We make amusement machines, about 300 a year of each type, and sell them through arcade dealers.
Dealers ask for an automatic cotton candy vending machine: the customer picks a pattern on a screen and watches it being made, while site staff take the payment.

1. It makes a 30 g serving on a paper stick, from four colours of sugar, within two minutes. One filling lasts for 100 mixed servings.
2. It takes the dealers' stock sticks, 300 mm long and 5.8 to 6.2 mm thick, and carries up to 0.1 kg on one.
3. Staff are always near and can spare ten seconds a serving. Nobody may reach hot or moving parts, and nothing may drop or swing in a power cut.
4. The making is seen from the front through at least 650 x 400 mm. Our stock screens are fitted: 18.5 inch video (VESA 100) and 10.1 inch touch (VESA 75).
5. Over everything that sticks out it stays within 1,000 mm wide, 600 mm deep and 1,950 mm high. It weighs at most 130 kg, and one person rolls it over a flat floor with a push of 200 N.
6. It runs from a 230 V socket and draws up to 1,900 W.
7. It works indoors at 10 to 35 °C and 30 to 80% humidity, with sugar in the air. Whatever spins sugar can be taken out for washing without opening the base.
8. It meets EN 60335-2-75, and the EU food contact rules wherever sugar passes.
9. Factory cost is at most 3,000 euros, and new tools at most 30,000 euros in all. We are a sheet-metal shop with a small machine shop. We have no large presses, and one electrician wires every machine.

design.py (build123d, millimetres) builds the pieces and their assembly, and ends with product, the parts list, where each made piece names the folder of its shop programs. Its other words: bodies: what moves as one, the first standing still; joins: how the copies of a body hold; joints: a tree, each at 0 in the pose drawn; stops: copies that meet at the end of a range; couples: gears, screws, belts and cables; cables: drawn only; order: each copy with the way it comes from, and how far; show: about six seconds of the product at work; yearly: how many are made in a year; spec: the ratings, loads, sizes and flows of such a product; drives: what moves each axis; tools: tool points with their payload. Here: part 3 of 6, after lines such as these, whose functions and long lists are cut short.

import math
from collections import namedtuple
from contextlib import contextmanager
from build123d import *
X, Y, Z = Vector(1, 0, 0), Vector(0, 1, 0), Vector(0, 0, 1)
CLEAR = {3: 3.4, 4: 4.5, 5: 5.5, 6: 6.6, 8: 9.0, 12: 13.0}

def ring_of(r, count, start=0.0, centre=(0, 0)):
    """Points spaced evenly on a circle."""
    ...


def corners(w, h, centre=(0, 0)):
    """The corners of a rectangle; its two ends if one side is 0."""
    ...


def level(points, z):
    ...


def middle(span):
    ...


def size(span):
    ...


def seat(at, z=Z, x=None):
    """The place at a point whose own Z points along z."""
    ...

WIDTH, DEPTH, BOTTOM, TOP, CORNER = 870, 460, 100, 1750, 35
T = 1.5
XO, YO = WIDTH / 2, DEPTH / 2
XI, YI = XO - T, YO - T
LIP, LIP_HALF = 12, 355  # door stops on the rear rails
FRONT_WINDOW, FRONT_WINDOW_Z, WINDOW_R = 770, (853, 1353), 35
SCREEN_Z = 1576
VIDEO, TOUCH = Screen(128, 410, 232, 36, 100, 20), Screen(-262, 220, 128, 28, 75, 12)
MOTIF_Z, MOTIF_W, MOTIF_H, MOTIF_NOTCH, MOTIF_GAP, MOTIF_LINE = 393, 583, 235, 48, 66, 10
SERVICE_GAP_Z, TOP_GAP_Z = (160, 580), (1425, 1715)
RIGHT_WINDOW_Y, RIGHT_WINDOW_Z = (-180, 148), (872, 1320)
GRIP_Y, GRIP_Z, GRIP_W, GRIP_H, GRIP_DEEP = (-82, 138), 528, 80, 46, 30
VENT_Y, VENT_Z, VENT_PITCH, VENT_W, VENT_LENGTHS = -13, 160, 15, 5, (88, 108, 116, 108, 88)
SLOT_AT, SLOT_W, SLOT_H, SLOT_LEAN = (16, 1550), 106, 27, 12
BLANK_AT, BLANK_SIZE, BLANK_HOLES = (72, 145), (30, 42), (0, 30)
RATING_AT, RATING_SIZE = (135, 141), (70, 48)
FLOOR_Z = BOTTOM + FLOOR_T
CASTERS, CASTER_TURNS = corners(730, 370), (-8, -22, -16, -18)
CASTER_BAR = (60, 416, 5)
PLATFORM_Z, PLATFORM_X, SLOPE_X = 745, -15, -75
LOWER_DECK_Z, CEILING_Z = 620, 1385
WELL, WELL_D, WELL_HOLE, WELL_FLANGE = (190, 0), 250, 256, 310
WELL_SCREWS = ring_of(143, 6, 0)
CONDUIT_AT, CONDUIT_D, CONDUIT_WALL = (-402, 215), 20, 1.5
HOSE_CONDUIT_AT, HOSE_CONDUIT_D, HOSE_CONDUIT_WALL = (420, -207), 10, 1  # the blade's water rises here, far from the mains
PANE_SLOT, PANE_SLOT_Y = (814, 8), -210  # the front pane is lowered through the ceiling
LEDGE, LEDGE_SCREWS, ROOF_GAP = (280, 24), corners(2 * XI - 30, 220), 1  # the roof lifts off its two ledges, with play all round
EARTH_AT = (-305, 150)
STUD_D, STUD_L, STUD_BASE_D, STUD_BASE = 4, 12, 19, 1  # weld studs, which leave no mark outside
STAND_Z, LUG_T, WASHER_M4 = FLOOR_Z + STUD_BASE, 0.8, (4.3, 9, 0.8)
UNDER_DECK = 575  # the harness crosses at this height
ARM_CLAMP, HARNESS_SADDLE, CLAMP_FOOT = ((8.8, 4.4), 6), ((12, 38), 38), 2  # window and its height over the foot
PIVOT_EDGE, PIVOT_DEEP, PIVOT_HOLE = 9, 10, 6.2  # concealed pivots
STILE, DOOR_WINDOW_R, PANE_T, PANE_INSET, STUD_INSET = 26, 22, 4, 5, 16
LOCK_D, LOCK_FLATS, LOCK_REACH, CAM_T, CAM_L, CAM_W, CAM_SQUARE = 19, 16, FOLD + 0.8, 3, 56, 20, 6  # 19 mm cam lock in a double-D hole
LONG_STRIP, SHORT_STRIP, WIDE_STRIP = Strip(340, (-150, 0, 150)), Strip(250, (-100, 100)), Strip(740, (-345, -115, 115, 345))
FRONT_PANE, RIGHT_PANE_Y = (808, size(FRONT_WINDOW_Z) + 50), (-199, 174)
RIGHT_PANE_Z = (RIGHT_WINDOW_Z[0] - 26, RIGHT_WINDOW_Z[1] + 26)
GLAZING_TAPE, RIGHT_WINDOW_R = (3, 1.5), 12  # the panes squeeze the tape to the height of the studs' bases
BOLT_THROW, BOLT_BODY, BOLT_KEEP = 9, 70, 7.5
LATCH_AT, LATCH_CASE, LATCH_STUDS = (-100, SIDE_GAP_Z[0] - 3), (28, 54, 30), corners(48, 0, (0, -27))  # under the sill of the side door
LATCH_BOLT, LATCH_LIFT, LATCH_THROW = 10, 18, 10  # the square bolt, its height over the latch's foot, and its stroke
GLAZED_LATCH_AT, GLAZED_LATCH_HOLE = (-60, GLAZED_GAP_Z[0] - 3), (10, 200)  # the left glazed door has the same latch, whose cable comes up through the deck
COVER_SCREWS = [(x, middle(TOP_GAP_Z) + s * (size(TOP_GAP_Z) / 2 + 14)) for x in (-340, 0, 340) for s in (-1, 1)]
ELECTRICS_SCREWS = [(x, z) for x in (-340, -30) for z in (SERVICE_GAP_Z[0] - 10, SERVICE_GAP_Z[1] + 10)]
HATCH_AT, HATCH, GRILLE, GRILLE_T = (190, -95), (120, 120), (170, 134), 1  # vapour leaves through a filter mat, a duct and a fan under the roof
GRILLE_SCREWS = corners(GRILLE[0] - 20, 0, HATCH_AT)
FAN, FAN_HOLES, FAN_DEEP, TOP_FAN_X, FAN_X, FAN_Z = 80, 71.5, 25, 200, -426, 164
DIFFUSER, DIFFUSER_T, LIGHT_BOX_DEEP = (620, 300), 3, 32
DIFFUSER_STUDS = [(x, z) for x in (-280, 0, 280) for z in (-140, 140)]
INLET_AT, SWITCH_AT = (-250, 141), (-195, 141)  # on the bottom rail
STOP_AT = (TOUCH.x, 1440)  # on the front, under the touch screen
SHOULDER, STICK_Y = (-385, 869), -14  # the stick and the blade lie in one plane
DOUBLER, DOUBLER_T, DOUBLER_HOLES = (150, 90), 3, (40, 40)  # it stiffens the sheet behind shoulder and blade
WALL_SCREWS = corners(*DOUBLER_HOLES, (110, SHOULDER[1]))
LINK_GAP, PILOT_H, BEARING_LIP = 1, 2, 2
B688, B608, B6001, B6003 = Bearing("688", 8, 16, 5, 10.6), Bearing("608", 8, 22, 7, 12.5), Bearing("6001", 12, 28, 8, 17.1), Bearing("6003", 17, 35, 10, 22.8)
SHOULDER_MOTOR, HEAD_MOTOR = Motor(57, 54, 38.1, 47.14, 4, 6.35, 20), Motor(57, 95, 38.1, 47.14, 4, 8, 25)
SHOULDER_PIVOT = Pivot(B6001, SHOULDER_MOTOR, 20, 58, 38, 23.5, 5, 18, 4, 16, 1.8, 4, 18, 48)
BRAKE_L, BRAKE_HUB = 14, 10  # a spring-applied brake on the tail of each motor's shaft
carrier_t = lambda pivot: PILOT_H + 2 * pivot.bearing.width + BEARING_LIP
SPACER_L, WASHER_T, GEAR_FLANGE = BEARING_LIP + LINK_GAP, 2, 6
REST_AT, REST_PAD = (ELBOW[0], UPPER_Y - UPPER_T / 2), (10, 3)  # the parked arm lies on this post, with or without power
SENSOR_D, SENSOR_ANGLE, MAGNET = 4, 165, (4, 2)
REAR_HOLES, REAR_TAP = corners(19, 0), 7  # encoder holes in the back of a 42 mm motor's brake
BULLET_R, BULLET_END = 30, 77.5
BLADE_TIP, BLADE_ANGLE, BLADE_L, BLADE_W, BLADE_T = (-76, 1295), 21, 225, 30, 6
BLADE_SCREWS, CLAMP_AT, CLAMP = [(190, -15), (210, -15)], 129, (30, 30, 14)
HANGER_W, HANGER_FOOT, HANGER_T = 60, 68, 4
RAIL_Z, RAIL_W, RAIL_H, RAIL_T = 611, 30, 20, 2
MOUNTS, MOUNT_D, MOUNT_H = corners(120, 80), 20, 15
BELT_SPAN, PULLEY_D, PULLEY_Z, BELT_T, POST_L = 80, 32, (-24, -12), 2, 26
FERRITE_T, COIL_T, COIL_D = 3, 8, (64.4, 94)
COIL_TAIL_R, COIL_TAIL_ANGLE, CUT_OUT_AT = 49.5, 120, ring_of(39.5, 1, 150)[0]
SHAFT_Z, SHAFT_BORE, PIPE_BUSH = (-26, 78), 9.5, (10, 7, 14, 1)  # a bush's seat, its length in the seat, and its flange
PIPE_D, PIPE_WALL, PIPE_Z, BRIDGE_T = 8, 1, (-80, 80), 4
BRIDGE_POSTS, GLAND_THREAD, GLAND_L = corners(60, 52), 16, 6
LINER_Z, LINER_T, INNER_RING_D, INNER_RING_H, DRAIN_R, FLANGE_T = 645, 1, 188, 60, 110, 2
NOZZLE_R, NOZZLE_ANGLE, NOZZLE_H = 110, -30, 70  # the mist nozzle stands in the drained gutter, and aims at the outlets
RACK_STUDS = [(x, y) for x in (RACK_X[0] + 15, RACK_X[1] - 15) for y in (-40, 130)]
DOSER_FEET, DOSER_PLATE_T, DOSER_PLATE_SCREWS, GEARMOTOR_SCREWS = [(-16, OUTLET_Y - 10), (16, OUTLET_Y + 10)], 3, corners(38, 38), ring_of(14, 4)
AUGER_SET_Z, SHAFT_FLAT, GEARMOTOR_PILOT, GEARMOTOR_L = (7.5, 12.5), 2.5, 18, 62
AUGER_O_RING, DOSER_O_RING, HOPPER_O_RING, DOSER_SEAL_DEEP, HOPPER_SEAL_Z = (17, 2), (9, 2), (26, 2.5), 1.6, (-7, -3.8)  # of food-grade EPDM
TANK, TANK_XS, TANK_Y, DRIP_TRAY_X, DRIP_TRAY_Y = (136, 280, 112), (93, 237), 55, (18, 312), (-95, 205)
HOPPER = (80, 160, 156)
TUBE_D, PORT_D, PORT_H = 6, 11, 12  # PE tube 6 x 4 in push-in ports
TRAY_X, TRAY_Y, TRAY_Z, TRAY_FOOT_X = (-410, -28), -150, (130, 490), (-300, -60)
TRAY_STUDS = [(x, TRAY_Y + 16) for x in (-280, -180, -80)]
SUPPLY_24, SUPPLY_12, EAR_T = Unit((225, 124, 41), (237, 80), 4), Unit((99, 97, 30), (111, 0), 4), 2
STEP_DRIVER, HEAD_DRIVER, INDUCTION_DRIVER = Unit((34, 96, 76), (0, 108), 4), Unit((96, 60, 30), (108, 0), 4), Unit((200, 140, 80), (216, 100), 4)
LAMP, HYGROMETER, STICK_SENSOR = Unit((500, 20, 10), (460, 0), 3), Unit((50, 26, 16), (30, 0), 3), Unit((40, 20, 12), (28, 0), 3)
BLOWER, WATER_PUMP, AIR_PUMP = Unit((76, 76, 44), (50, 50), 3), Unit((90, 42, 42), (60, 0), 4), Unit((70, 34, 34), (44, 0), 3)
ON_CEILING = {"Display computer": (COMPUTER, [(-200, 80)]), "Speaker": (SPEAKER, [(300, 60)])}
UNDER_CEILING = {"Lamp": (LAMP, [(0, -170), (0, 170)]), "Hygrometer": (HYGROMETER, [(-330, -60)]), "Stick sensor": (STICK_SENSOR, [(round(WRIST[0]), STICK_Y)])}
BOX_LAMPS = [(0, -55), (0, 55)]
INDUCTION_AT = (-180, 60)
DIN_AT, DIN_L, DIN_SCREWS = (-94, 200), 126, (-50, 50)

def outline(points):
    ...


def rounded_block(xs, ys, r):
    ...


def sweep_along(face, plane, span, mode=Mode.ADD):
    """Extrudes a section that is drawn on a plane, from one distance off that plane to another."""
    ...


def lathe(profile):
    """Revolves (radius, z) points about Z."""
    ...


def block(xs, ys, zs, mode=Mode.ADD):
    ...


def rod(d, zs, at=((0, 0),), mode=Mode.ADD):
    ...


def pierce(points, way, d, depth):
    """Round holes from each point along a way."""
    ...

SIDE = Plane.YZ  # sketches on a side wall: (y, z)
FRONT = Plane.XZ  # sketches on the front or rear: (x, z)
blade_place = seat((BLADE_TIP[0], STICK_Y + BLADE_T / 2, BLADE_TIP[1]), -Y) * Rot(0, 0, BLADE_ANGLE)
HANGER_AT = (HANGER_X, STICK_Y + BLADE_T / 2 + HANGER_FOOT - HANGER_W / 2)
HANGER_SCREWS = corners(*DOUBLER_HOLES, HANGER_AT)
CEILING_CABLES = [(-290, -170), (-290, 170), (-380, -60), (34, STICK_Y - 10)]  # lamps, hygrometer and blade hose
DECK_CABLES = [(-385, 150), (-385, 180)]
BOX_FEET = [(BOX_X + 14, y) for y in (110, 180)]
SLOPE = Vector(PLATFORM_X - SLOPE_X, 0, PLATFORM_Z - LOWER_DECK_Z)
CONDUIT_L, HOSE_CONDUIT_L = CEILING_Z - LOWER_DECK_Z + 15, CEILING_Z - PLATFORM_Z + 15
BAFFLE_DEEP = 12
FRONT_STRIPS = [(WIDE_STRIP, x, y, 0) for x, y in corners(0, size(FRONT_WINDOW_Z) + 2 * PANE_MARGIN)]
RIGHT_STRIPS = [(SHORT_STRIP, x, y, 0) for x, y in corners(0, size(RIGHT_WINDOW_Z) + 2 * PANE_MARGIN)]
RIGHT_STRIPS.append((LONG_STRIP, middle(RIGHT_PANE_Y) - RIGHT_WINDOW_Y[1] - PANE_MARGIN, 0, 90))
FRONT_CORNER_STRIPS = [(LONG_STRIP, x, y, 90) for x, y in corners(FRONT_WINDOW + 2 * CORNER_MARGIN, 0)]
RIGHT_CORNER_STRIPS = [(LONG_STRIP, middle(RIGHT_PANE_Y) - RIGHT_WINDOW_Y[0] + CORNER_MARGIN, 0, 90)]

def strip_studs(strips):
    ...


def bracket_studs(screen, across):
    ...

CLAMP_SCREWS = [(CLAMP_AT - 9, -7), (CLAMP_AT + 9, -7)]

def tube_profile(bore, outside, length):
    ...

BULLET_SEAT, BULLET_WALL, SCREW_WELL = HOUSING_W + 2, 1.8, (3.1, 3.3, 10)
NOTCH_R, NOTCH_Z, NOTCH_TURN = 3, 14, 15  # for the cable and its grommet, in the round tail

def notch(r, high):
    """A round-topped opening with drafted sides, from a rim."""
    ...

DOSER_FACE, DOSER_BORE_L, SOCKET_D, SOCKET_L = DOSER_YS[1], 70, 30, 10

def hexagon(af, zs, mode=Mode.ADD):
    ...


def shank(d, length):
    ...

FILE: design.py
def make_button_screw(d, length):
    with BuildPart() as screw:
        lathe([*shank(d, length), (0.95 * d, 0), (0.95 * d, 0.08 * d), (0.75 * d, 0.35 * d), (0.4 * d, 0.55 * d), (0, 0.55 * d)] if d < 6 else
              [*shank(d, length), (5.25, 0), (5.25, 0.5), (4.3, 2), (2.4, 3.3), (0, 3.3)])
        hexagon({3: 2, 4: 2.5, 5: 3, 6: 4}[d], (0.2 * d, d), Mode.SUBTRACT)
    return screw.part


def make_hex_bolt(d, length):
    with BuildPart() as bolt:
        lathe([*shank(d, length), (0, 0)])
        hexagon(NUTS[d][0], (0, {3: 2, 4: 2.8}[d]))
    return bolt.part


def make_set_screw(d, length):
    with BuildPart() as screw:
        lathe([*shank(d, length), (0, 0)])
        hexagon(d / 2, (-0.39 * length, 0), Mode.SUBTRACT)
    return screw.part


NUTS = {3: (5.5, 2.4), 4: (7, 3.2), 5: (8, 4.7), 6: (10, 5.2), 12: (18, 10.8), 19: (22, 3.5), 22: (27, 5)}


def make_nut(d):
    with BuildPart() as nut:
        hexagon(NUTS[d][0], (0, NUTS[d][1]))
        rod(d, (0, NUTS[d][1]), mode=Mode.SUBTRACT)
    return nut.part


def make_nyloc_nut(d):
    across, high = NUTS[d]
    with BuildPart() as nut:
        hexagon(across, (0, high))
        lathe([(0, high), (0.47 * across, high), (0.4 * across, {6: 7, 12: 14.4}[d]), (0, {6: 7, 12: 14.4}[d])])
        rod(d, (0, 2 * high), mode=Mode.SUBTRACT)
    return nut.part


def make_ring(bore, outside, length):
    with BuildPart() as ring:
        lathe(tube_profile(bore, outside, length))
    return ring.part


def make_pin(d, length):
    with BuildPart() as pin:
        rod(d, (0, length))
    return pin.part


def make_weld_stud(base_d=STUD_BASE_D):
    with BuildPart() as stud:
        rod(base_d, (-STUD_BASE, 0))
        rod(STUD_D, (0, STUD_L))
    return stud.part


def make_earth_lug():
    with BuildPart() as lug:
        rod(8, (0, LUG_T))
        block((0, 14), (-2, 2), (0, LUG_T))
        block((8, 14), (-2, 2), (0, 4))
        rod(4.3, (0, LUG_T), mode=Mode.SUBTRACT)
    return lug.part


def make_clinch_nut():
    with BuildPart() as nut:
        lathe([(2, -0.9), (2.7, -0.9), (2.7, 0), (3.95, 0), (3.95, 2), (2, 2)])
    return nut.part


def make_e_clip():
    with BuildPart() as clip:
        lathe(tube_profile(5, 11, 0.7))
        extrude(outline([(0, -1.9), (6, -3), (6, 3), (0, 1.9)]), 0.7, dir=Z, mode=Mode.SUBTRACT)
    return clip.part


def make_inner_race(bearing):
    return make_ring(bearing.bore, bearing.split, bearing.width)


def make_outer_race(bearing):
    return make_ring(bearing.split + 0.1, bearing.outside, bearing.width)


def make_o_ring(bore, cord):
    with BuildPart() as ring:
        Torus((bore + cord) / 2, cord / 2)
    return ring.part


def make_pipe_bush():
    d, length, flange_d, flange_t = PIPE_BUSH
    with BuildPart() as bush:
        lathe([(PIPE_D / 2 + 0.1, -length), (d / 2 + 0.02, -length), (d / 2 + 0.02, 0), (flange_d / 2, 0), (flange_d / 2, flange_t), (PIPE_D / 2 + 0.1, flange_t)])
    return bush.part


def make_pipe_gland():
    with BuildPart() as gland:
        lathe([(0, -GLAND_L), (GLAND_THREAD / 2, -GLAND_L), (GLAND_THREAD / 2, 17), (6, 21), (0, 21)])
        hexagon(19, (0, 3.5))
        hexagon(19, (7, 17))
        rod(PIPE_D, (-GLAND_L, 21), mode=Mode.SUBTRACT)
    return gland.part


def make_key(pivot):  # round-ended, standing along Z
    with BuildPart() as key:
        with BuildSketch(SIDE):
            SlotOverall(pivot.key_l, pivot.key, rotation=90)
        extrude(amount=pivot.key)
    return key.part


def make_grommet(hole, t=T, lip=2):
    with BuildPart() as grommet:
        r = hole / 2
        lathe([(r - 2, -t - 1.5), (r + lip / 2, -t - 1.5), (r + lip, -t), (r, -t), (r, 0), (r + 2, 0), (r + 2, 1.5), (r - 2, 1.5)])
    return grommet.part


def make_notch_grommet():
    """It slides into the notch of the spindle shell, and grips the cable."""
    outside, inside = BULLET_R + 0.1, BULLET_R - BULLET_WALL - 0.7
    with BuildPart() as grommet:
        sweep_along(notch(NOTCH_R + 0.2, NOTCH_Z), FRONT, (-outside, -inside))
        for span in ((-outside - 1.2, -outside), (-inside, 1.2 - inside)):
            sweep_along(notch(NOTCH_R + 1.5, NOTCH_Z), FRONT, span)
        pierce([(0, 0, NOTCH_Z)], Y, 4, 2 * BULLET_R)
    return grommet.part


def make_glazing_tape(w, h, r):
    wide, thick = GLAZING_TAPE
    with BuildPart() as tape:
        with BuildSketch():
            RectangleRounded(w + 2 * wide, h + 2 * wide, r + wide)
            RectangleRounded(w, h, r, mode=Mode.SUBTRACT)
        extrude(amount=thick)
    return tape.part


def make_rest_pad():
    with BuildPart() as pad:
        lathe([(0, 0), (REST_PAD[0] / 2, 0), (0.42 * REST_PAD[0], -REST_PAD[1]), (0, -REST_PAD[1])])
    return pad.part


def make_conduit_bush():
    with BuildPart() as bush:
        r = CONDUIT_D / 2
        grip = 0.97 * r  # it is stretched on
        lathe([(grip, -4), (r + 1.5, -4), (r + 1.5, 2), (r - 1, 2), (r - 2, 1), (r - 2, 0), (grip, 0)])
    return bush.part


def make_slot_seal():
    with BuildPart() as seal:
        x, y = PANE_SLOT[0] / 2, PANE_SLOT[1] / 2
        extrude(rounded_block((-x, x), (-y - 1.2, y + 1.2), 1.5), -4)  # it is squeezed into its slot
        block((-x, x), (-y - 3, y + 3), (0, 1.5))
    return seal.part


def make_filter_mat():
    with BuildPart() as mat:
        x, y = HATCH[0] / 2 + 1, HATCH[1] / 2 + 1  # it is squeezed into its hatch
        extrude(rounded_block((-x, x), (-y, y), 11), -10)
    return mat.part


def make_cable_holder(window, lift, screws=()):
    """A foot on z = 0 under a closed window, through which the cables run along Y."""
    w, h = window
    half = screws[-1][0] + 4 if screws else w / 2 + 3
    with BuildPart() as holder:
        block((-half, half), (-4, 4), (0, CLAMP_FOOT))
        if screws:
            pierce(screws, Z, CLEAR[3], CLAMP_FOOT)
        block((-w / 2 - 1.5, w / 2 + 1.5), (-2.5, 2.5), (0, lift + h / 2 + 1.5))
        block((-w / 2, w / 2), (-4, 4), (lift - h / 2, lift + h / 2), Mode.SUBTRACT)
    return holder.part


CASTER_TRAIL, WHEEL_D, WHEEL_W, STEM_L = 24, 75, 36, 22
AXLE_Z = WHEEL_D / 2 - BOTTOM


def make_caster_swivel():
    with BuildPart() as swivel:
        lathe([(0, -18), (10, -18), (10, -14.1), (7.95, -14.1), (7.95, -8), (26, -8), (26, -2), (22, 0), (6, 0), (6, STEM_L), (0, STEM_L)])
    return swivel.part


def make_caster_fork():
    with BuildPart() as fork:
        x = WHEEL_W / 2 + 1
        cheek = outline([(27, -8), (-34, -8), (-48, -34), (-CASTER_TRAIL - 11, AXLE_Z - 8), (-CASTER_TRAIL + 9, AXLE_Z - 10), (22, -36)])
        sweep_along(cheek, SIDE, (-x - 3, x + 3))
        block((-x, x), (-60, 40), (-BOTTOM, -14), Mode.SUBTRACT)
        rod(16, (-14, -8), mode=Mode.SUBTRACT)
        sweep_along(outline([(-33, -9), (-52, -30), (-74, -34), (-74, -38), (-49, -35), (-31, -14)]), SIDE, (-x, x))  # brake pedal
        with Locations(seat((0, -CASTER_TRAIL, AXLE_Z), X)):
            Cylinder(4, 2 * x + 6)
            with Locations((0, 0, x + 5), (0, 0, -x - 5)):
                Cylinder(6.5, 4)
    return fork.part


def make_caster_wheel():
    with BuildPart() as wheel:
        with BuildSketch(Plane.XZ) as half:
            with Locations((4.05, 0)):
                Rectangle(WHEEL_D / 2 - 4.05, WHEEL_W, align=(Align.MIN, Align.CENTER))
            fillet(half.vertices().group_by(Axis.X)[-1], 7)
        revolve(axis=Axis.Z)
        rod(16, (-WHEEL_W / 2 - 0.9, WHEEL_W / 2 + 0.9))
        rod(8.1, (-WHEEL_W, WHEEL_W), mode=Mode.SUBTRACT)
    return wheel.part


LOCK_L = 16


def make_lock_body():
    with BuildPart() as body:
        lathe([(7, -6), (11, -6), (14, -3), (14, 0), (LOCK_D / 2, 0), (LOCK_D / 2, LOCK_L), (6.05, LOCK_L), (6.05, -3), (7, -3)])
        for side in (-1, 1):
            block((-LOCK_D, LOCK_D), (side * LOCK_FLATS / 2, side * LOCK_D), (0, LOCK_L), Mode.SUBTRACT)
    return body.part


def make_lock_plug():
    with BuildPart() as plug:
        lathe([(0, -6), (6.9, -6), (6.9, -3), (6, -3), (6, LOCK_L + 0.1), (7.5, LOCK_L + 0.1), (7.5, LOCK_REACH), (0, LOCK_REACH)])
        block((-CAM_SQUARE / 2, CAM_SQUARE / 2), (-CAM_SQUARE / 2, CAM_SQUARE / 2), (LOCK_REACH, LOCK_REACH + CAM_T - 0.2))
        rod(4, (LOCK_REACH - 6, LOCK_REACH + CAM_T), mode=Mode.SUBTRACT)
        block((-0.8, 0.8), (-4, 4), (-6, 6), Mode.SUBTRACT)
    return plug.part


BOLT_KNOB_Z = 40


def make_bolt_case():
    """Z runs up from the door's lower edge, along the bolt; +X faces the door's flange and +Y the chamber."""
    with BuildPart() as case:
        block((-5, PIVOT_EDGE - T), (-4.2, 6), (12, 12 + BOLT_BODY))
        rod(6.1, (0, 100), mode=Mode.SUBTRACT)
        with BuildSketch(FRONT):
            with Locations((0, BOLT_KNOB_Z + BOLT_THROW / 2)):
                SlotCenterToCenter(BOLT_THROW, 4.1, rotation=90)
        extrude(amount=-8, mode=Mode.SUBTRACT)
    return case.part


def make_bolt_slide():
    with BuildPart() as bolt:
        rod(6, (2 - BOLT_THROW, BOLT_BODY))
        with Locations(seat((0, 7, BOLT_KNOB_Z), Y)):
            Cylinder(2, 14)
    return bolt.part


def make_latch_case():
    """It stands on z = 0, and its bolt leaves at y = 0."""
    w, length, high = LATCH_CASE
    half = LATCH_BOLT / 2 + 0.05
    with BuildPart() as case:
        block((-w / 2, w / 2), (-length, 0), (0, high))
        block((LATCH_STUDS[0][0] - 8, LATCH_STUDS[1][0] + 8), (-length, 0), (0, EAR_T))
        block((-half, half), (-30 - LATCH_THROW, 0), (LATCH_LIFT - 0.05, LATCH_LIFT + LATCH_BOLT + 0.05), Mode.SUBTRACT)
        pierce(LATCH_STUDS, Z, 5.5, EAR_T)
    return case.part


def make_latch_bolt():
    """The shutting door pushes it in by its bevel."""
    low, high = LATCH_LIFT, LATCH_LIFT + LATCH_BOLT
    with BuildPart() as bolt:
        sweep_along(outline([(-30, low), (2, low), (LATCH_THROW, high - 2), (LATCH_THROW, high), (-30, high)]), SIDE, (-LATCH_BOLT / 2, LATCH_BOLT / 2))
    return bolt.part


def make_screen(screen):
    with BuildPart() as monitor:
        x, y = screen.w / 2 + screen.bezel, screen.h / 2 + screen.bezel
        extrude(rounded_block((-x, x), (-y, y), 3), screen.deep)
        extrude(rounded_block((0.5 - screen.w / 2, screen.w / 2 - 0.5), (0.5 - screen.h / 2, screen.h / 2 - 0.5), 2), -T)
        pierce(level(corners(screen.vesa, screen.vesa), screen.deep), -Z, 4, 8)
    return monitor.part


def make_fan():
    with BuildPart() as fan:
        extrude(rounded_block((-FAN / 2, FAN / 2), (-FAN / 2, FAN / 2), 4), FAN_DEEP)
        rod(FAN - 4, (0, FAN_DEEP), mode=Mode.SUBTRACT)
        rod(32, (2, FAN_DEEP))
        with Locations((0, 0, FAN_DEEP - 1)):
            Box(FAN - 2, 4, 2)
            Box(4, FAN - 2, 2)
        with Locations((0, 0, 11)):
            with PolarLocations(25, 7):
                Box(23, 17, 1.2, rotation=(40, 0, 0))
        pierce(corners(FAN_HOLES, FAN_HOLES), Z, CLEAR[4], FAN_DEEP)
    return fan.part


def make_unit(unit):
    """A cased unit that stands on z = 0."""
    w, h, deep = unit.size
    with BuildPart() as case:
        extrude(rounded_block((-w / 2, w / 2), (-h / 2, h / 2), 3), deep)
        pierce(corners(*unit.holes), Z, unit.screw, 7)
    return case.part


def make_tray_unit(unit):
    """A case with a step for its terminals, on a base plate with ears."""
    w, h, deep = unit.size
    x, y = (max(side / 2, span / 2 + 6) for side, span in zip((w, h), unit.holes))
    with BuildPart() as case:
        extrude(rounded_block((-x, x), (-y, y), 3), EAR_T)
        extrude(rounded_block((-w / 2, w / 2), (-h / 2, h / 2), 3), deep)
        block((w / 2 - 14, w / 2), (-h / 2, h / 2), (deep - 12, deep), Mode.SUBTRACT)
        with Locations((w / 2 - 7, 0, deep - 8)):
            with GridLocations(0, 9.5, 1, int(h // 12)):
                Box(10, 7.5, 8)
        pierce(corners(*unit.holes), Z, CLEAR[unit.screw], EAR_T)
    return case.part


def push_in_ports(points, z):
    rod(PORT_D, (z, z + PORT_H), points)
    rod(TUBE_D, (z, z + PORT_H), points, Mode.SUBTRACT)


def make_pump(unit):
    """A motor can on a foot, with the pump head and its two ports at -X."""
    w, h, deep = unit.size
    with BuildPart() as pump:
        block((-w / 2, w / 2), (-h / 4, h / 4), (0, 10))
        block((-w / 2, -w / 6), (-h / 2, h / 2), (0, deep))
        with Locations(seat((w / 6, 0, deep / 2), X)):
            Cylinder(h / 2 - 3, 2 * w / 3)
        push_in_ports(corners(0, h / 2, (-w / 3, 0)), deep)
        pierce(corners(*unit.holes), Z, unit.screw, 7)
    return pump.part


def make_blower():
    w, h, deep = BLOWER.size
    with BuildPart() as blower:
        extrude(rounded_block((-w / 2 + 6, w / 2 - 6), (-h / 2 + 6, h / 2 - 6), 5), 9)
        rod(w, (9, deep))
        rod(24, (deep - 10, deep), mode=Mode.SUBTRACT)
        with Locations(seat((-23, -25, 28), Y)):
            Cylinder(5, 40)
        pierce(corners(*BLOWER.holes), Z, BLOWER.screw, 7)
    return blower.part


def make_induction_driver():
    w, h, deep = INDUCTION_DRIVER.size
    with BuildPart() as case:
        block((-w / 2 - 16, w / 2 + 16), (-h / 2, h / 2), (0, 2))
        block((-w / 2, w / 2), (-h / 2, h / 2), (2, deep))
        with Locations((0, 0, deep)):
            with GridLocations(12, 0, 11, 1):
                Box(5, h - 40, 8, mode=Mode.SUBTRACT)
        pierce(corners(*INDUCTION_DRIVER.holes), Z, 5.5, 2)
    return case.part


def make_din_rail():  # EN 60715, 35 x 7.5
    with BuildPart() as rail:
        sweep_along(outline([(-17.5, 6.5), (-13.5, 6.5), (-13.5, 0), (13.5, 0), (13.5, 6.5), (17.5, 6.5), (17.5, 7.5), (12.5, 7.5), (12.5, 1), (-12.5, 1), (-12.5, 7.5), (-17.5, 7.5)]), SIDE, (-DIN_L / 2, DIN_L / 2))
        pierce([(x, 0) for x in DIN_SCREWS], Z, CLEAR[4], 1)
    return rail.part


def make_din_module(width, high):
    with BuildPart() as module:
        half = [(17.5, 7.5), (17.5, 6.5), (15.5, 6.5), (15.5, 4.5), (41, 4.5), (41, high - 20), (22, high - 20), (22, high)]
        sweep_along(outline([*half, *[(-y, z) for y, z in half[::-1]]]), SIDE, (-width / 2, width / 2))
    return module.part


def make_mains_inlet():  # IEC 60320 C14
    with BuildPart() as inlet:
        extrude(rounded_block((-25, 25), (-11.5, 11.5), 4), 3)
        extrude(rounded_block((-13.5, 13.5), (-9.8, 9.8), 2), -45)
        sweep_along(rounded_block((-12, 12), (-8, 8), 2), Plane.XY, (-14, 3), Mode.SUBTRACT)
        pierce(corners(40, 0), Z, CLEAR[3], 3)
    return inlet.part


def make_stop_button():
    with BuildPart() as button:
        lathe([(0, -38), (10, -38), (10, -12), (11, -12), (11, 0), (14.5, 0), (14.5, 8), (9, 8), (9, 14), (20, 14), (19, 21), (12, 24), (0, 25)])
    return button.part


def make_mains_switch():
    with BuildPart() as switch:
        lathe([(0, -38), (10, -38), (10, -12), (11, -12), (11, 0), (14.5, 0), (14.5, 8), (11, 10), (0, 10)])
        block((-3, 3), (-11, 11), (10, 22))
    return switch.part


def make_door_switch():
    with BuildPart() as switch:
        extrude(rounded_block((-16, 16), (-11, 11), 1), 7)
    return switch.part


def make_door_magnet():
    with BuildPart() as magnet:
        extrude(rounded_block((-16, 16), (-5, 5), 1), 10)
    return magnet.part


tap_depth = lambda motor: {3: 5, 4: 12}[motor.screw]


def make_stator(motor, plug, braked=False):
    """Face on z = 0, body toward -Z. The plug sits on the -X side or on the back."""
    half = motor.square / 2
    with BuildPart() as stator:
        with BuildSketch() as shape:
            Rectangle(motor.square, motor.square)
            chamfer(shape.vertices(), 4.5)
        extrude(amount=-motor.length)
        rod(motor.pilot, (0, PILOT_H))
        if plug == "side":
            block((-half - 11, -half), (-8, 8), (4 - motor.length, 14 - motor.length))
        else:
            block((-8, 8), (-12, -3), (-motor.length - 9, -motor.length))
        rod(0.55 * motor.square + 0.4, (7 - motor.length, -7), mode=Mode.SUBTRACT)
        rod(motor.shaft + 0.1, (-motor.length if braked else 2 - motor.length, PILOT_H), mode=Mode.SUBTRACT)
        pierce(corners(motor.holes, motor.holes), -Z, motor.screw, tap_depth(motor))
    return stator.part


def make_rotor(motor, shaft_l, braked=False):
    with BuildPart() as rotor:
        rod(0.55 * motor.square, (7.1 - motor.length, -7.1))
        rod(motor.shaft, (-BRAKE_HUB - motor.length if braked else 2.5 - motor.length, shaft_l))
    return rotor.part

def make_brake(pivot):
    """It stands on the motor's back, toward -Z."""
    with BuildPart() as brake:
        rod(pivot.brake, (-BRAKE_L, 0))
        rod(pivot.motor.shaft + 0.1, (-BRAKE_HUB - 0.5, 0), mode=Mode.SUBTRACT)
        if pivot != SHOULDER_PIVOT:
            pierce(level(REAR_HOLES, -BRAKE_L), Z, 3, REAR_TAP)
    return brake.part


CARRIER_Z = (-22, -10)  # the last planet carrier inside a gearbox


def make_gearbox(pivot):
    motor = pivot.motor
    with BuildPart() as case:
        rod(motor.square, (-pivot.gear_l, 0))
        with BuildSketch(Plane.XY.offset(-pivot.gear_l)) as flange_shape:
            Rectangle(motor.square + 0.02, motor.square + 0.02)
            chamfer(flange_shape.vertices(), 4.5)
        extrude(amount=GEAR_FLANGE)
        rod(pivot.pilot, (0, PILOT_H))
        rod(pivot.bearing.split + 1, (0, PILOT_H), mode=Mode.SUBTRACT)
        rod(motor.pilot, (-pivot.gear_l, PILOT_H - pivot.gear_l), mode=Mode.SUBTRACT)
        rod(motor.shaft + 1, (-pivot.gear_l, 0), mode=Mode.SUBTRACT)
        rod(0.55 * motor.square + 0.4, (CARRIER_Z[0] - 0.1, CARRIER_Z[1] + 0.1), mode=Mode.SUBTRACT)
        rod(pivot.bearing.bore + 2.1, (CARRIER_Z[1], 0), mode=Mode.SUBTRACT)
        pierce(ring_of(pivot.bolt_r, 4, 45), -Z, pivot.bolt, 2.4 * pivot.bolt)
    return case.part


sun_l = lambda pivot: pivot.gear_l + CARRIER_Z[0] - 0.1
hub_z = lambda pivot: carrier_t(pivot) + LINK_GAP
shaft_end = lambda pivot: hub_z(pivot) + pivot.hub - 0.5
key_seat = lambda pivot: Pos(pivot.bearing.bore / 2 + pivot.key_out - 0.2 - pivot.key, 0, hub_z(pivot) + pivot.hub / 2 - 0.25)


def make_output_shaft(pivot):
    with BuildPart() as shaft:
        r, end = pivot.bearing.bore / 2, shaft_end(pivot)
        lathe([(0, CARRIER_Z[0]), (0.275 * pivot.motor.square, CARRIER_Z[0]), (0.275 * pivot.motor.square, CARRIER_Z[1]), (r + 1, CARRIER_Z[1]), (r + 1, PILOT_H), (r, PILOT_H), (r, end - 0.3), (r - 0.3, end), (0, end)])
        add(key_seat(pivot) * make_key(pivot), mode=Mode.SUBTRACT)
        rod(pivot.end_screw, (end - 10, end), mode=Mode.SUBTRACT)
    return shaft.part


def make_home_sensor():
    return make_pin(SENSOR_D, 20)


HEAD_HUB_R, MOTOR_HUB_R, HEAD_SET_Z, MOTOR_SET_Z = 14, 10, -8, -8.5


def make_pulley(bore, hub, set_z):
    with BuildPart() as pulley:
        r, (low, high) = PULLEY_D / 2, PULLEY_Z
        lathe([(bore / 2, low), (r + 2.5, low), (r + 2.5, low + 1), (r, low + 1), (r, high - 1), (r + 2.5, high - 1), (r + 2.5, high), (hub[0][0], high), *hub, (bore / 2, hub[-1][1])])
        pierce([(0, 0, set_z)], X, 4, hub[0][0])
    return pulley.part


def make_head_pulley():
    return make_pulley(B6003.bore, [(HEAD_HUB_R, -1), (11, -1), (11, 0)], HEAD_SET_Z)


def make_motor_pulley():
    return make_pulley(HEAD_MOTOR.shaft, [(MOTOR_HUB_R, -5)], MOTOR_SET_Z)


def make_belt():
    with BuildPart() as belt:
        with BuildSketch(Plane.XY.offset(PULLEY_Z[0] + 1.5)):
            with Locations((0, -BELT_SPAN / 2)):
                SlotCenterToCenter(BELT_SPAN, PULLEY_D + 2 * BELT_T, rotation=90)
                SlotCenterToCenter(BELT_SPAN, PULLEY_D, rotation=90, mode=Mode.SUBTRACT)
        extrude(amount=size(PULLEY_Z) - 3)
    return belt.part


def make_rubber_mount():
    with BuildPart() as mount:
        rod(MOUNT_D, (0, MOUNT_H))
        rod(6, (-12, MOUNT_H + 12))
    return mount.part


def make_induction_coil():
    """Both ends of the winding lie in a sleeve at +X."""
    with BuildPart() as coil:
        lathe(tube_profile(*COIL_D, COIL_T))
        block((COIL_D[1] / 2 - 1, COIL_TAIL_R + 2), (-3, 3), (0, 5))
    return coil.part


NOZZLE_TAIL, TEE_H, TEE_PORTS = 9, 18, corners(0, 12)


def make_mist_nozzle():
    """It sprays toward -X."""
    with BuildPart() as nozzle:
        lathe([(0, -NOZZLE_TAIL), (4, -NOZZLE_TAIL), (4, 0), (4, NOZZLE_H + 3), (3, NOZZLE_H + 4), (0, NOZZLE_H + 4)])
        hexagon(13, (0, 6))
        with Locations(seat((-5, 0, NOZZLE_H), -X)):
            Cone(3, 1.5, 8)
    return nozzle.part


def make_mist_tee():
    with BuildPart() as tee:
        hexagon(13, (0, TEE_H - 6))
        extrude(Plane.XY.offset(TEE_H - 6) * rounded_block((-6, 6), (-12, 12), 5), 6)
        push_in_ports(TEE_PORTS, TEE_H)
        rod(8, (0, NOZZLE_TAIL + 1), mode=Mode.SUBTRACT)
    return tee.part


def make_hose_fitting():
    with BuildPart() as fitting:
        rod(6, (-12, 0))
        rod(PORT_D, (0, 2))
        push_in_ports([(0, 0)], 2)
        rod(3, (-12, 2), mode=Mode.SUBTRACT)
    return fitting.part


def make_blade_nozzle():
    with BuildPart() as nozzle:
        lathe([(0, -12), (3, -12), (3, 0), (4.5, 0), (4.5, 4), (2, 10), (0, 10)])
    return nozzle.part


def make_funnel():
    with BuildPart() as funnel:
        lathe([(4.4, -20), (5, -20), (5, 0), (6.5, 0), (25, 24), (25, 27), (24.4, 27), (24.4, 24.2), (4.4, 0.8)])
    return funnel.part


def make_hose_barb(d, bore):
    with BuildPart() as barb:
        lathe([(0, -12), (6, -12), (6, 0), (d / 2, 0), (d / 2, 12), (d / 2 + 0.6, 12), (d / 2 - 0.4, 20), (0, 20)])
        hexagon(15, (0, 5))
        rod(bore, (-12, 20), mode=Mode.SUBTRACT)
    return barb.part


def make_doser_motor_shaft():
    with BuildPart() as shaft:
        rod(6, (-10, 14))
        block((SHAFT_FLAT, 3), (-3, 3), (4, 14), Mode.SUBTRACT)
    return shaft.part


def make_gearmotor():
    with BuildPart() as case:
        lathe([(0, -GEARMOTOR_L), (16, -GEARMOTOR_L), (16, -28), (18, -28), (18, 0), (GEARMOTOR_PILOT / 2, 0), (GEARMOTOR_PILOT / 2, 2), (3.05, 2), (3.05, -10), (0, -10)])
        pierce(GEARMOTOR_SCREWS, -Z, 3, 7)
    return case.part


def make_hopper():
    w, deep, high = HOPPER
    with BuildPart() as hopper:
        for wall, mode in ((0, Mode.ADD), (1.5, Mode.SUBTRACT)):
            sections = [Plane.XY.offset(z) * rounded_block((wall - a / 2, a / 2 - wall), (wall - b / 2, b / 2 - wall), 12 - wall) for z, a, b in ((wall, 36, 36), (55, w, deep))]
            loft(sections, ruled=True, mode=mode)
            extrude(sections[1], high - 55 - wall, mode=mode)
        block((-w / 2 + 8, w / 2 - 8), (-deep / 2 + 8, deep / 2 - 8), (high - 1, high + 3))  # lid
        block((-10, 10), (20.8, 45), (3, 5))  # the tab of its slide gate
        rod(SOCKET_D - 0.3, (-SOCKET_L + 0.5, 0))
        rod(SOCKET_D, HOPPER_SEAL_Z, mode=Mode.SUBTRACT)
        rod(HOPPER_O_RING[0], HOPPER_SEAL_Z)
        rod(SOCKET_D - 8, (-SOCKET_L, 2), mode=Mode.SUBTRACT)
        block((-8, 8), (deep / 2, deep / 2 + 20), (high - 90, high - 10))  # handle
        block((-8, 8), (deep / 2, deep / 2 + 15), (high - 85, high - 15), Mode.SUBTRACT)
    return hopper.part


TANK_CAP_Y, TANK_CAP_H = TANK[1] / 2 - 35, 10


def make_tank(dip_tubes):
    """The water tank has a dip tube for each pump, the waste tank a spout for the drain hose."""
    with BuildPart() as tank:
        for wall, mode in ((0, Mode.ADD), (1.5, Mode.SUBTRACT)):
            sweep_along(rounded_block((wall - TANK[0] / 2, TANK[0] / 2 - wall), (wall - TANK[1] / 2, TANK[1] / 2 - wall), 16 - wall), Plane.XY, (wall, TANK[2] - wall), mode)
        top, tubes = TANK[2] + TANK_CAP_H, [(x, TANK_CAP_Y) for x in dip_tubes]
        rod(44, (TANK[2], top), [(0, TANK_CAP_Y)])
        if tubes:
            rod(8, (6, TANK[2]), tubes)
            rod(4, (6, top), tubes, Mode.SUBTRACT)
            push_in_ports(tubes, top)
        else:
            rod(10, (top, top + PORT_H), [(0, TANK_CAP_Y)])
            rod(8, (TANK[2] - 3, top + PORT_H), [(0, TANK_CAP_Y)], Mode.SUBTRACT)
    return tank.part


# ================================================================ how it goes together
places, bodies, joins, order, standard = {}, {"frame": []}, [], [], {}
benches = [order]


def place(piece, spots, body="frame"):
    """Gives a piece its next copies, and returns their names."""
    spots = spots if isinstance(spots, list) else [spots]
    had = places.setdefault(piece, [])
    names = [f"{piece}-{len(had) + k + 1}" for k in range(len(spots))]
    had += spots
    if body != "frame":
        bodies.setdefault(body, []).extend(names)
    return names


def step(names, *moves, **words):
    """One step of assembly; the moves lead from the place outward."""
    moves = [Vector(m) for m in moves]
    way = {"from": moves[0].normalized(), "travel": round(moves[0].length, 1)} if len(moves) == 1 else {"path": moves} if moves else {}
    benches[-1].append({"put": names, **way, **words})


def put(piece, spots, *moves, body="frame", join=None, **words):
    """Places copies and fits them. A number as a move runs along the copy's own Z. join: (kind, the copies they are joined to)."""
    names = place(piece, spots, body)
    own = Plane(places[piece][-1]).z_dir
    step(names, *[own * m if isinstance(m, (int, float)) else m for m in moves], **words)
    if join:
        joins.extend([name, other, join[0]] for name in names for other in join[1:])
    return names


@contextmanager
def bench(name):
    """What is put inside is built aside first."""
    benches.append([])
    yield
    order.append({"group": name, "steps": benches.pop()})


# Set screws, and the screws of arm, chuck, head drive, dosers and fans, get medium threadlocker; those under the heated ring a 230 C grade. No screw in the sugar gets any.
SCREWS = {"Cap screw": "ISO4762", "Button screw": "ISO7380", "Hex bolt": "ISO4017", "Set screw": "ISO4026"}


def screws(kind, d, length, spots, body="frame", way=()):
    piece = f"{kind} M{d}x{length}"
    standard[piece] = {"bought": f"{SCREWS[kind]} M{d}x{length}", "finish": "blackened steel" if d == 6 else "stainless steel"}
    return put(piece, spots, *way or [length + 4], body=body)


def nuts(d, spots, body="frame", way=(14,)):
    standard[f"Nut M{d}"] = {"bought": f"ISO4032 M{d}", "finish": "stainless steel"}
    return put(f"Nut M{d}", spots, *way, body=body)


def nyloc_nuts(d, spots, way):
    standard[f"Nyloc nut M{d}"] = {"bought": f"ISO7040 M{d}", "finish": "stainless steel"}
    return put(f"Nyloc nut M{d}", spots, *way)


def earth_point(frame, way, body="frame"):
    """Lug and nut on an earth stud; the wire leaves along X."""
    put("Earth lug", frame, *way, body=body)
    nuts(4, frame * Pos(0, 0, LUG_T), body, way)


def on(frame, points, z=0.0, flip=False):
    """Places at points of a frame, at a height, upright or upside down."""
    return [frame * Pos(x, y, z) * Rot(180 * flip, 0, 0) for x, y in points]


def studs(spots, sheet):
    put("Weld stud", spots, 10, join=("weld", sheet))


def fit_clinched(piece, frame, spots, move, *others):
    """A sheet gets its clinch nuts, and is then welded to others."""
    group = f"{piece.lower()} {len(places.get(piece, [])) + 1}"
    with bench(group):
        sheet = put(piece, frame)[0]
        put("Clinch nut M4", spots, 6, join=("press", sheet))
    step([f"@{group}"], move)
    joins.extend([sheet, other, "weld"] for other in others)


def corner_studs(frame, strips, sheet):
    put("Corner stud", on(frame, strip_studs(strips)), 60, Y * OUT, join=("weld", sheet))


def fit_unit(name, unit, frames, sheet_t, way=(12,), screw_way=()):
    """Bought units on a sheet, screwed from its other side."""
    put(name, frames, *way)
    screws("Button screw", unit.screw, 6 if sheet_t < 2 else 8, [s for f in frames for s in on(f, corners(*unit.holes), -sheet_t, True)], way=screw_way)


def glaze(piece, frame, strips, way, strip_way=lambda x, y: (20,), body="frame"):
    """A pane on its studs, with strips and nuts. strip_way: the way of a strip, by its place on the pane."""
    put(piece, frame, *way, body=body)
    for kind, x, y, angle in strips:
        name = {LONG_STRIP: "Long strip", SHORT_STRIP: "Short strip", WIDE_STRIP: "Wide strip"}[kind]
        put(name, frame * Pos(x, y, PANE_T) * Rot(0, 0, angle), *strip_way(x, y), body=body)
        nuts(4, on(frame, strip_studs([(kind, x, y, angle)]), PANE_T + T), body, strip_way(x, y))


def fit_bearings(bearing, frame, zs, inner_body, outer_body, travel):
    for z in zs:
        rings = place(f"Bearing {bearing.name} inner", frame * Pos(0, 0, z), inner_body) + place(f"Bearing {bearing.name} outer", frame * Pos(0, 0, z), outer_body)
        step(rings, Plane(frame).z_dir * travel)


HERE = Location()
OUT = 520  # from anywhere inside, this far to the rear is outside
BY_ROOF, BY_CHAMBER = (Z * (TOP - CEILING_Z + 30),), (-Z * 70, Y * OUT)  # the ways from the two faces of the ceiling
LIFT = Z * (SERVICE_GAP_Z[0] + LIP + 2 - FLOOR_Z)  # over the bottom rail

# ---------------------------------------------------------------- the welded cabinet: MIG stitches inside; laser on the seams that show, and all round the deck, which is watertight
SKIN, FLOOR, DECK, CEILING, LEFT, RIGHT = "Front skin-1", "Floor pan-1", "Deck-1", "Ceiling-1", "Left lower panel-1", "Right panel-1"
front_wall = lambda x, z: seat((x, -YI, z), Y)
left_wall = lambda y, z: seat((-XI, y, z), X)
right_wall = lambda y, z: seat((XI, y, z), -X, -Y)
video_frame, touch_frame = front_wall(VIDEO.x, SCREEN_Z), front_wall(TOUCH.x, SCREEN_Z)
on_studs = Pos(0, 0, STUD_BASE)  # what studs hold lies on their bases
motif_frame, front_frame = front_wall(0, MOTIF_Z) * on_studs, front_wall(0, middle(FRONT_WINDOW_Z)) * on_studs
right_frame = right_wall(middle(RIGHT_PANE_Y), middle(RIGHT_PANE_Z)) * on_studs
latch_frame = left_wall(*LATCH_AT) * on_studs
glazed_latch = seat((GLAZED_LATCH_AT[0], YI, GLAZED_LATCH_AT[1]), -Y) * on_studs
latches = {"side door": latch_frame, "left glazed door": glazed_latch}
fan_frame = seat((FAN_X, VENT_Y, FAN_Z), X)
brackets = [("Video bracket", video_frame * on_studs, VIDEO, True), ("Touch bracket", touch_frame * on_studs * Rot(0, 0, 90), TOUCH, False)]
floor_top, stand, well = Pos(0, 0, FLOOR_Z), Pos(0, 0, STAND_Z), Pos(*WELL, 0)
ceiling_top, ceiling_face = Pos(0, 0, CEILING_Z + T), Pos(0, 0, CEILING_Z)
main_earth, floor_earth = stand * Pos(*EARTH_AT), stand * Pos(-290, 190) * Rot(0, 0, 180)
wall_earth, rail_earth = seat((XI, 172, 240), -X, Z) * on_studs, well * Pos(MOUNTS[0][0], 112, RAIL_Z) * Rot(0, 0, -90) * on_studs
door_earth, cover_earth = seat((330, YI, 310), -Y, X) * on_studs, seat((-345, YO, 250), -Y, -Z) * on_studs

put("Floor pan", Pos(0, 0, BOTTOM))
put("Caster bar", on(floor_top, corners(2 * CASTERS[-1][0], 0)), 30, join=("weld", FLOOR))
studs(on(stand, TRAY_STUDS + RACK_STUDS + corners(*INDUCTION_DRIVER.holes, INDUCTION_AT)), FLOOR)
put("Earth stud", [main_earth, floor_earth], 10, join=("weld", FLOOR))
fit_clinched("Fan bracket", HERE, on(fan_frame, corners(FAN_HOLES, FAN_HOLES), -T, True), Z * 40, FLOOR)
put("Front skin", HERE, -Y * 150, join=("weld", FLOOR))
studs(on(front_frame, strip_studs(FRONT_STRIPS)) + on(motif_frame, DIFFUSER_STUDS) + [s for _, f, screen, across in brackets for s in on(f, bracket_studs(screen, across))], SKIN)
corner_studs(front_frame, FRONT_CORNER_STRIPS, SKIN)
put("Door jamb", HERE, X * 40, join=("weld", SKIN))
fit_clinched("Deck", HERE, on(well, WELL_SCREWS, PLATFORM_Z - T, True) + on(HERE, BOX_FEET, LOWER_DECK_Z - T, True), Y * OUT, SKIN)
fit_clinched("Ceiling", Pos(0, 0, CEILING_Z), on(HERE, GRILLE_SCREWS, CEILING_Z, True), Y * OUT, SKIN)
put("Doubler", ceiling_top * Pos(*HANGER_AT), 30, join=("weld", CEILING))
conduit_foot = Pos(*CONDUIT_AT, LOWER_DECK_Z - 8)
put("Conduit", conduit_foot, CONDUIT_L + 20, join=("weld", DECK, CEILING))
put("Hose conduit", Pos(*HOSE_CONDUIT_AT, PLATFORM_Z - 8), HOSE_CONDUIT_L + 20, join=("weld", DECK, CEILING))
with bench("left panel"):
    put("Left lower panel", HERE)
    put("Grip pocket", [left_wall(y, GRIP_Z) * Pos(0, 0, GRIP_DEEP) * Rot(180, 0, 0) for y in GRIP_Y], -20, join=("weld", LEFT))
    put("Doubler", left_wall(middle([WALL_SCREWS[0][0], WALL_SCREWS[-1][0]]), SHOULDER[1]), 20, join=("weld", LEFT))
    studs(on(latch_frame, LATCH_STUDS), LEFT)
step(["@left panel"], -X * 100)
joins += [[LEFT, other, "weld"] for other in (SKIN, FLOOR, DECK)]
with bench("upper panel"):
    put("Left upper panel", HERE)
    put("Slot baffle", left_wall(*SLOT_AT) * Pos(0, 0, BAFFLE_DEEP) * Rot(180, 0, 0), -20, join=("weld", "Left upper panel-1"))
step(["@upper panel"], -X * 100)
joins += [["Left upper panel-1", other, "weld"] for other in (SKIN, CEILING)]
with bench("right panel"):
    put("Right panel", HERE)
    put("Grip pocket", [right_wall(y, GRIP_Z) * Pos(0, 0, GRIP_DEEP) * Rot(180, 0, 0) for y in GRIP_Y], -20, join=("weld", RIGHT))
    studs(on(right_frame, strip_studs(RIGHT_STRIPS)), RIGHT)
    put("Sill rail", HERE, -X * 20, join=("weld", RIGHT))
    put("Earth stud", wall_earth, 10, join=("weld", RIGHT))
step(["@right panel"], X * 100)
joins += [[RIGHT, other, "weld"] for other in (SKIN, FLOOR, DECK, CEILING)]
corner_studs(right_frame, RIGHT_CORNER_STRIPS, RIGHT)
post_middle = Pos(0, 0, middle((BOTTOM, TOP)))
put("Rear post", post_middle, Y * 100, join=("weld", RIGHT))
put("Rear post", post_middle * Rot(0, 180, 0), Y * 100, join=("weld", LEFT, "Left upper panel-1"))
put("Head rail", on(well, corners(2 * MOUNTS[-1][0], 0), RAIL_Z), Y * OUT, join=("weld", SKIN))
funnel_frame = well * Pos(-DRAIN_R, 0, RAIL_Z)
put("Funnel clip", funnel_frame, Z * 3, Y * OUT, join=("weld", "Head rail-1"))
put("Earth stud", rail_earth, 10, Y * OUT, join=("weld", "Head rail-1"))
for rail, points, others in (("Bottom rail", ELECTRICS_SCREWS[::2], [FLOOR]), ("Waist rail", ELECTRICS_SCREWS[1::2], [DECK, "Head rail-1", "Head rail-2"]),
                             ("Header rail", COVER_SCREWS[::2], [CEILING]), ("Top rail", COVER_SCREWS[1::2], [])):
    fit_clinched(rail, HERE, [seat((x, YI, z), -Y) for x, z in points], Y * 100, "Rear post-1", "Rear post-2", *others)
put("Weld stud", on(glazed_latch, LATCH_STUDS), 60, Z * 60, Y * OUT, join=("weld", "Waist rail-1"))
for turn, wall in ((0, RIGHT), (180, "Left upper panel-1")):
    frame = Pos(0, 0, TOP - T) * Rot(0, 0, turn)
    fit_clinched("Roof ledge", frame, on(frame, LEDGE_SCREWS[2:], -T, True), Z * 60, wall)

# ---------------------------------------------------------------- casters and small fittings
caster_frames = [Pos(x, y, BOTTOM) * Rot(0, 0, turn) for (x, y), turn in zip(CASTERS, CASTER_TURNS)]
wheel_frames = [f * seat((0, -CASTER_TRAIL, AXLE_Z), X) for f in caster_frames]
for k, (frame, wheel) in enumerate(zip(caster_frames, wheel_frames), 1):
    step(place("Caster swivel", frame) + place("Caster fork", frame, f"caster {k}") + place("Caster wheel", wheel, f"wheel {k}"), -Z * 40)
nyloc_nuts(12, on(floor_top, CASTERS, CASTER_BAR[2]), (LIFT, Y * OUT))
for frame, way in ((main_earth, (LIFT, Y * OUT)), (floor_earth, (LIFT, Y * OUT)), (wall_earth, (100, Y * OUT)), (rail_earth, (20, -Y * 60, 280, Y * OUT))):
    earth_point(frame, way)
slope_frame = seat(Vector(SLOPE_X, 0, LOWER_DECK_Z) + SLOPE / 2, SLOPE.cross(Y), Y)
put("Splash plate", slope_frame, 20, Z * 260, Y * OUT, join=("glue", DECK))  # bedded in silicone
put("Right seal", right_wall(middle(RIGHT_WINDOW_Y), middle(RIGHT_WINDOW_Z)), 60, Y * OUT, join=("glue", RIGHT))
glaze("Right pane", right_frame, RIGHT_STRIPS + RIGHT_CORNER_STRIPS, (60, Y * OUT), lambda x, y: (60, Y * OUT))
by_slot = lambda off_skin: (PANE_SLOT_Y + YI - off_skin, Z * 950)
put("Front seal", front_wall(0, middle(FRONT_WINDOW_Z)), *by_slot(GLAZING_TAPE[1] / 2), join=("glue", SKIN))
glaze("Front pane", front_frame, FRONT_STRIPS + FRONT_CORNER_STRIPS, by_slot(STUD_BASE + PANE_T / 2), lambda x, y: (20, Vector(-x, 0, y).normalized() * 60, Y * OUT))
step(place("Latch case", latch_frame) + place("Latch bolt", latch_frame, "side door latch"), X * 100, Z * 60, Y * OUT)
nuts(4, on(latch_frame, LATCH_STUDS, EAR_T), way=(100, Y * OUT))
step(place("Latch case", glazed_latch) + place("Latch bolt", glazed_latch, "left glazed door latch"), -Y * 60, Z * 90, Y * OUT)
nuts(4, on(glazed_latch, LATCH_STUDS, EAR_T), way=(60, Z * 60, Y * OUT))
put("Slot seal", ceiling_top * Pos(0, PANE_SLOT_Y), *BY_ROOF, join=("press", CEILING))
put("Rating plate", seat((-XO, *RATING_AT), -X), 10, join=("glue", LEFT))
blank_frame = seat((-XO, *BLANK_AT), -X)
put("Blanking plate", blank_frame, 10)
screws("Button screw", 3, 8, on(blank_frame, corners(*BLANK_HOLES), T))
nuts(3, on(blank_frame, corners(*BLANK_HOLES), -T, True), way=(90, LIFT, Y * OUT))
inlet_frame = seat((INLET_AT[0], YO, INLET_AT[1]), Y)
put("Mains inlet", inlet_frame, 60)
screws("Button screw", 3, 10, on(inlet_frame, corners(40, 0), 3))
nuts(3, on(inlet_frame, corners(40, 0), -T, True), way=(60, LIFT, Y * OUT))
switch_frame = seat((SWITCH_AT[0], YO, SWITCH_AT[1]), Y)
put("Mains switch", switch_frame, 60)
put("Panel nut", on(switch_frame, [(0, 0)], -T, True), 45, LIFT, Y * OUT)
put("Fan", fan_frame, 20, Z * 10, X * 70, LIFT, Y * OUT)
screws("Cap screw", 4, 30, on(fan_frame, corners(FAN_HOLES, FAN_HOLES), FAN_DEEP), way=(70, LIFT, Y * OUT))
put("Grommet", on(HERE, DECK_CABLES, LOWER_DECK_Z), 260, X * 60, Y * OUT)
put("Small grommet", on(HERE, CEILING_CABLES, CEILING_Z + T), *BY_ROOF)
put("Small grommet", on(HERE, [GLAZED_LATCH_HOLE], PLATFORM_Z), 260, Y * OUT, join=("glue", DECK))  # bedded in silicone
put("Conduit bush", conduit_foot * Pos(0, 0, CONDUIT_L), *BY_ROOF, join=("press", "Conduit-1"))
put("Conduit bush", conduit_foot * Rot(180, 0, 0), 10, -Y * 30, X * 90, -Z * 80, Y * OUT, join=("press", "Conduit-1"))
put("Harness saddle", seat((-XI, 80, UNDER_DECK), X, Z), 100, -Z * 60, Y * OUT, join=("glue", LEFT))

put("Diffuser", motif_frame, Y * OUT)
light_frame = motif_frame * Pos(0, 0, DIFFUSER_T)
box_lamps = on(light_frame, BOX_LAMPS, LIGHT_BOX_DEEP, True)
with bench("light box"):
    put("Light box", light_frame)
    fit_unit("Lamp", LAMP, box_lamps, 1)
step(["@light box"], Y * OUT)
nuts(4, on(light_frame, DIFFUSER_STUDS, 1), way=(OUT,))

# ---------------------------------------------------------------- top bay
for name, (unit, spots) in UNDER_CEILING.items():
    fit_unit(name, unit, on(ceiling_face, spots, 0, True), T, BY_CHAMBER, BY_ROOF)
with bench("blade"):
    put("Shaping blade", blade_place)
    clamp_frame = blade_place * Pos(CLAMP_AT, -BLADE_W / 2, BLADE_T)
    put("Nozzle clamp", clamp_frame, 10)
    screws("Cap screw", 3, 20, on(blade_place, CLAMP_SCREWS, BLADE_T + CLAMP[2]))
    put("Blade nozzle", clamp_frame * seat((0, -CLAMP[1] / 2, CLAMP[2] / 2), -Y), 16)
    blade_inlet = clamp_frame * seat((0, CLAMP[1] / 2, CLAMP[2] / 2), Y)
    put("Hose fitting", blade_inlet, 16)
    put("Blade hanger", HERE, Y * 20)
    screws("Cap screw", 4, 16, on(blade_place, BLADE_SCREWS, BLADE_T))
    nuts(4, on(blade_place, BLADE_SCREWS, -HANGER_T, True))
step(["@blade"], -Z * 60, Y * OUT)
screws("Button screw", 6, 16, on(ceiling_top, HANGER_SCREWS, DOUBLER_T), way=BY_ROOF)
nyloc_nuts(6, on(ceiling_face, HANGER_SCREWS, -HANGER_T, True), BY_CHAMBER)
for (bracket, frame, screen, across), name, upright in zip(brackets, ("Video screen", "Touch screen"), (video_frame, touch_frame)):
    with bench(name.lower()):
        put(name, upright)
        put(bracket, frame, 50)
        screws("Button screw", 4, 8, on(frame, corners(screen.vesa, screen.vesa), screen.deep - STUD_BASE + T))
    step([f"@{name.lower()}"], Y * OUT)
    nuts(4, on(frame, bracket_studs(screen, across), T), way=(OUT,))
stop_frame = seat((STOP_AT[0], -YO, STOP_AT[1]), -Y)
put("Stop button", stop_frame, 60)
put("Panel nut", on(stop_frame, [(0, 0)], -T, True), 45, Z * 20, Y * OUT)
for name, (unit, spots) in ON_CEILING.items():
    fit_unit(name, unit, on(ceiling_top, spots), T, BY_ROOF, BY_CHAMBER)

# ---------------------------------------------------------------- electrical tray
tray_face = lambda x, z: seat((x, TRAY_Y, z), Y)
TRAY = "Electrical tray-1"
DIN_MODULES = {"Breaker": (-42, 36, 76), "Contactor": (-5, 36, 70), "Safety relay": (25, 22.5, 76), "Terminal block": (50, 26, 46)}
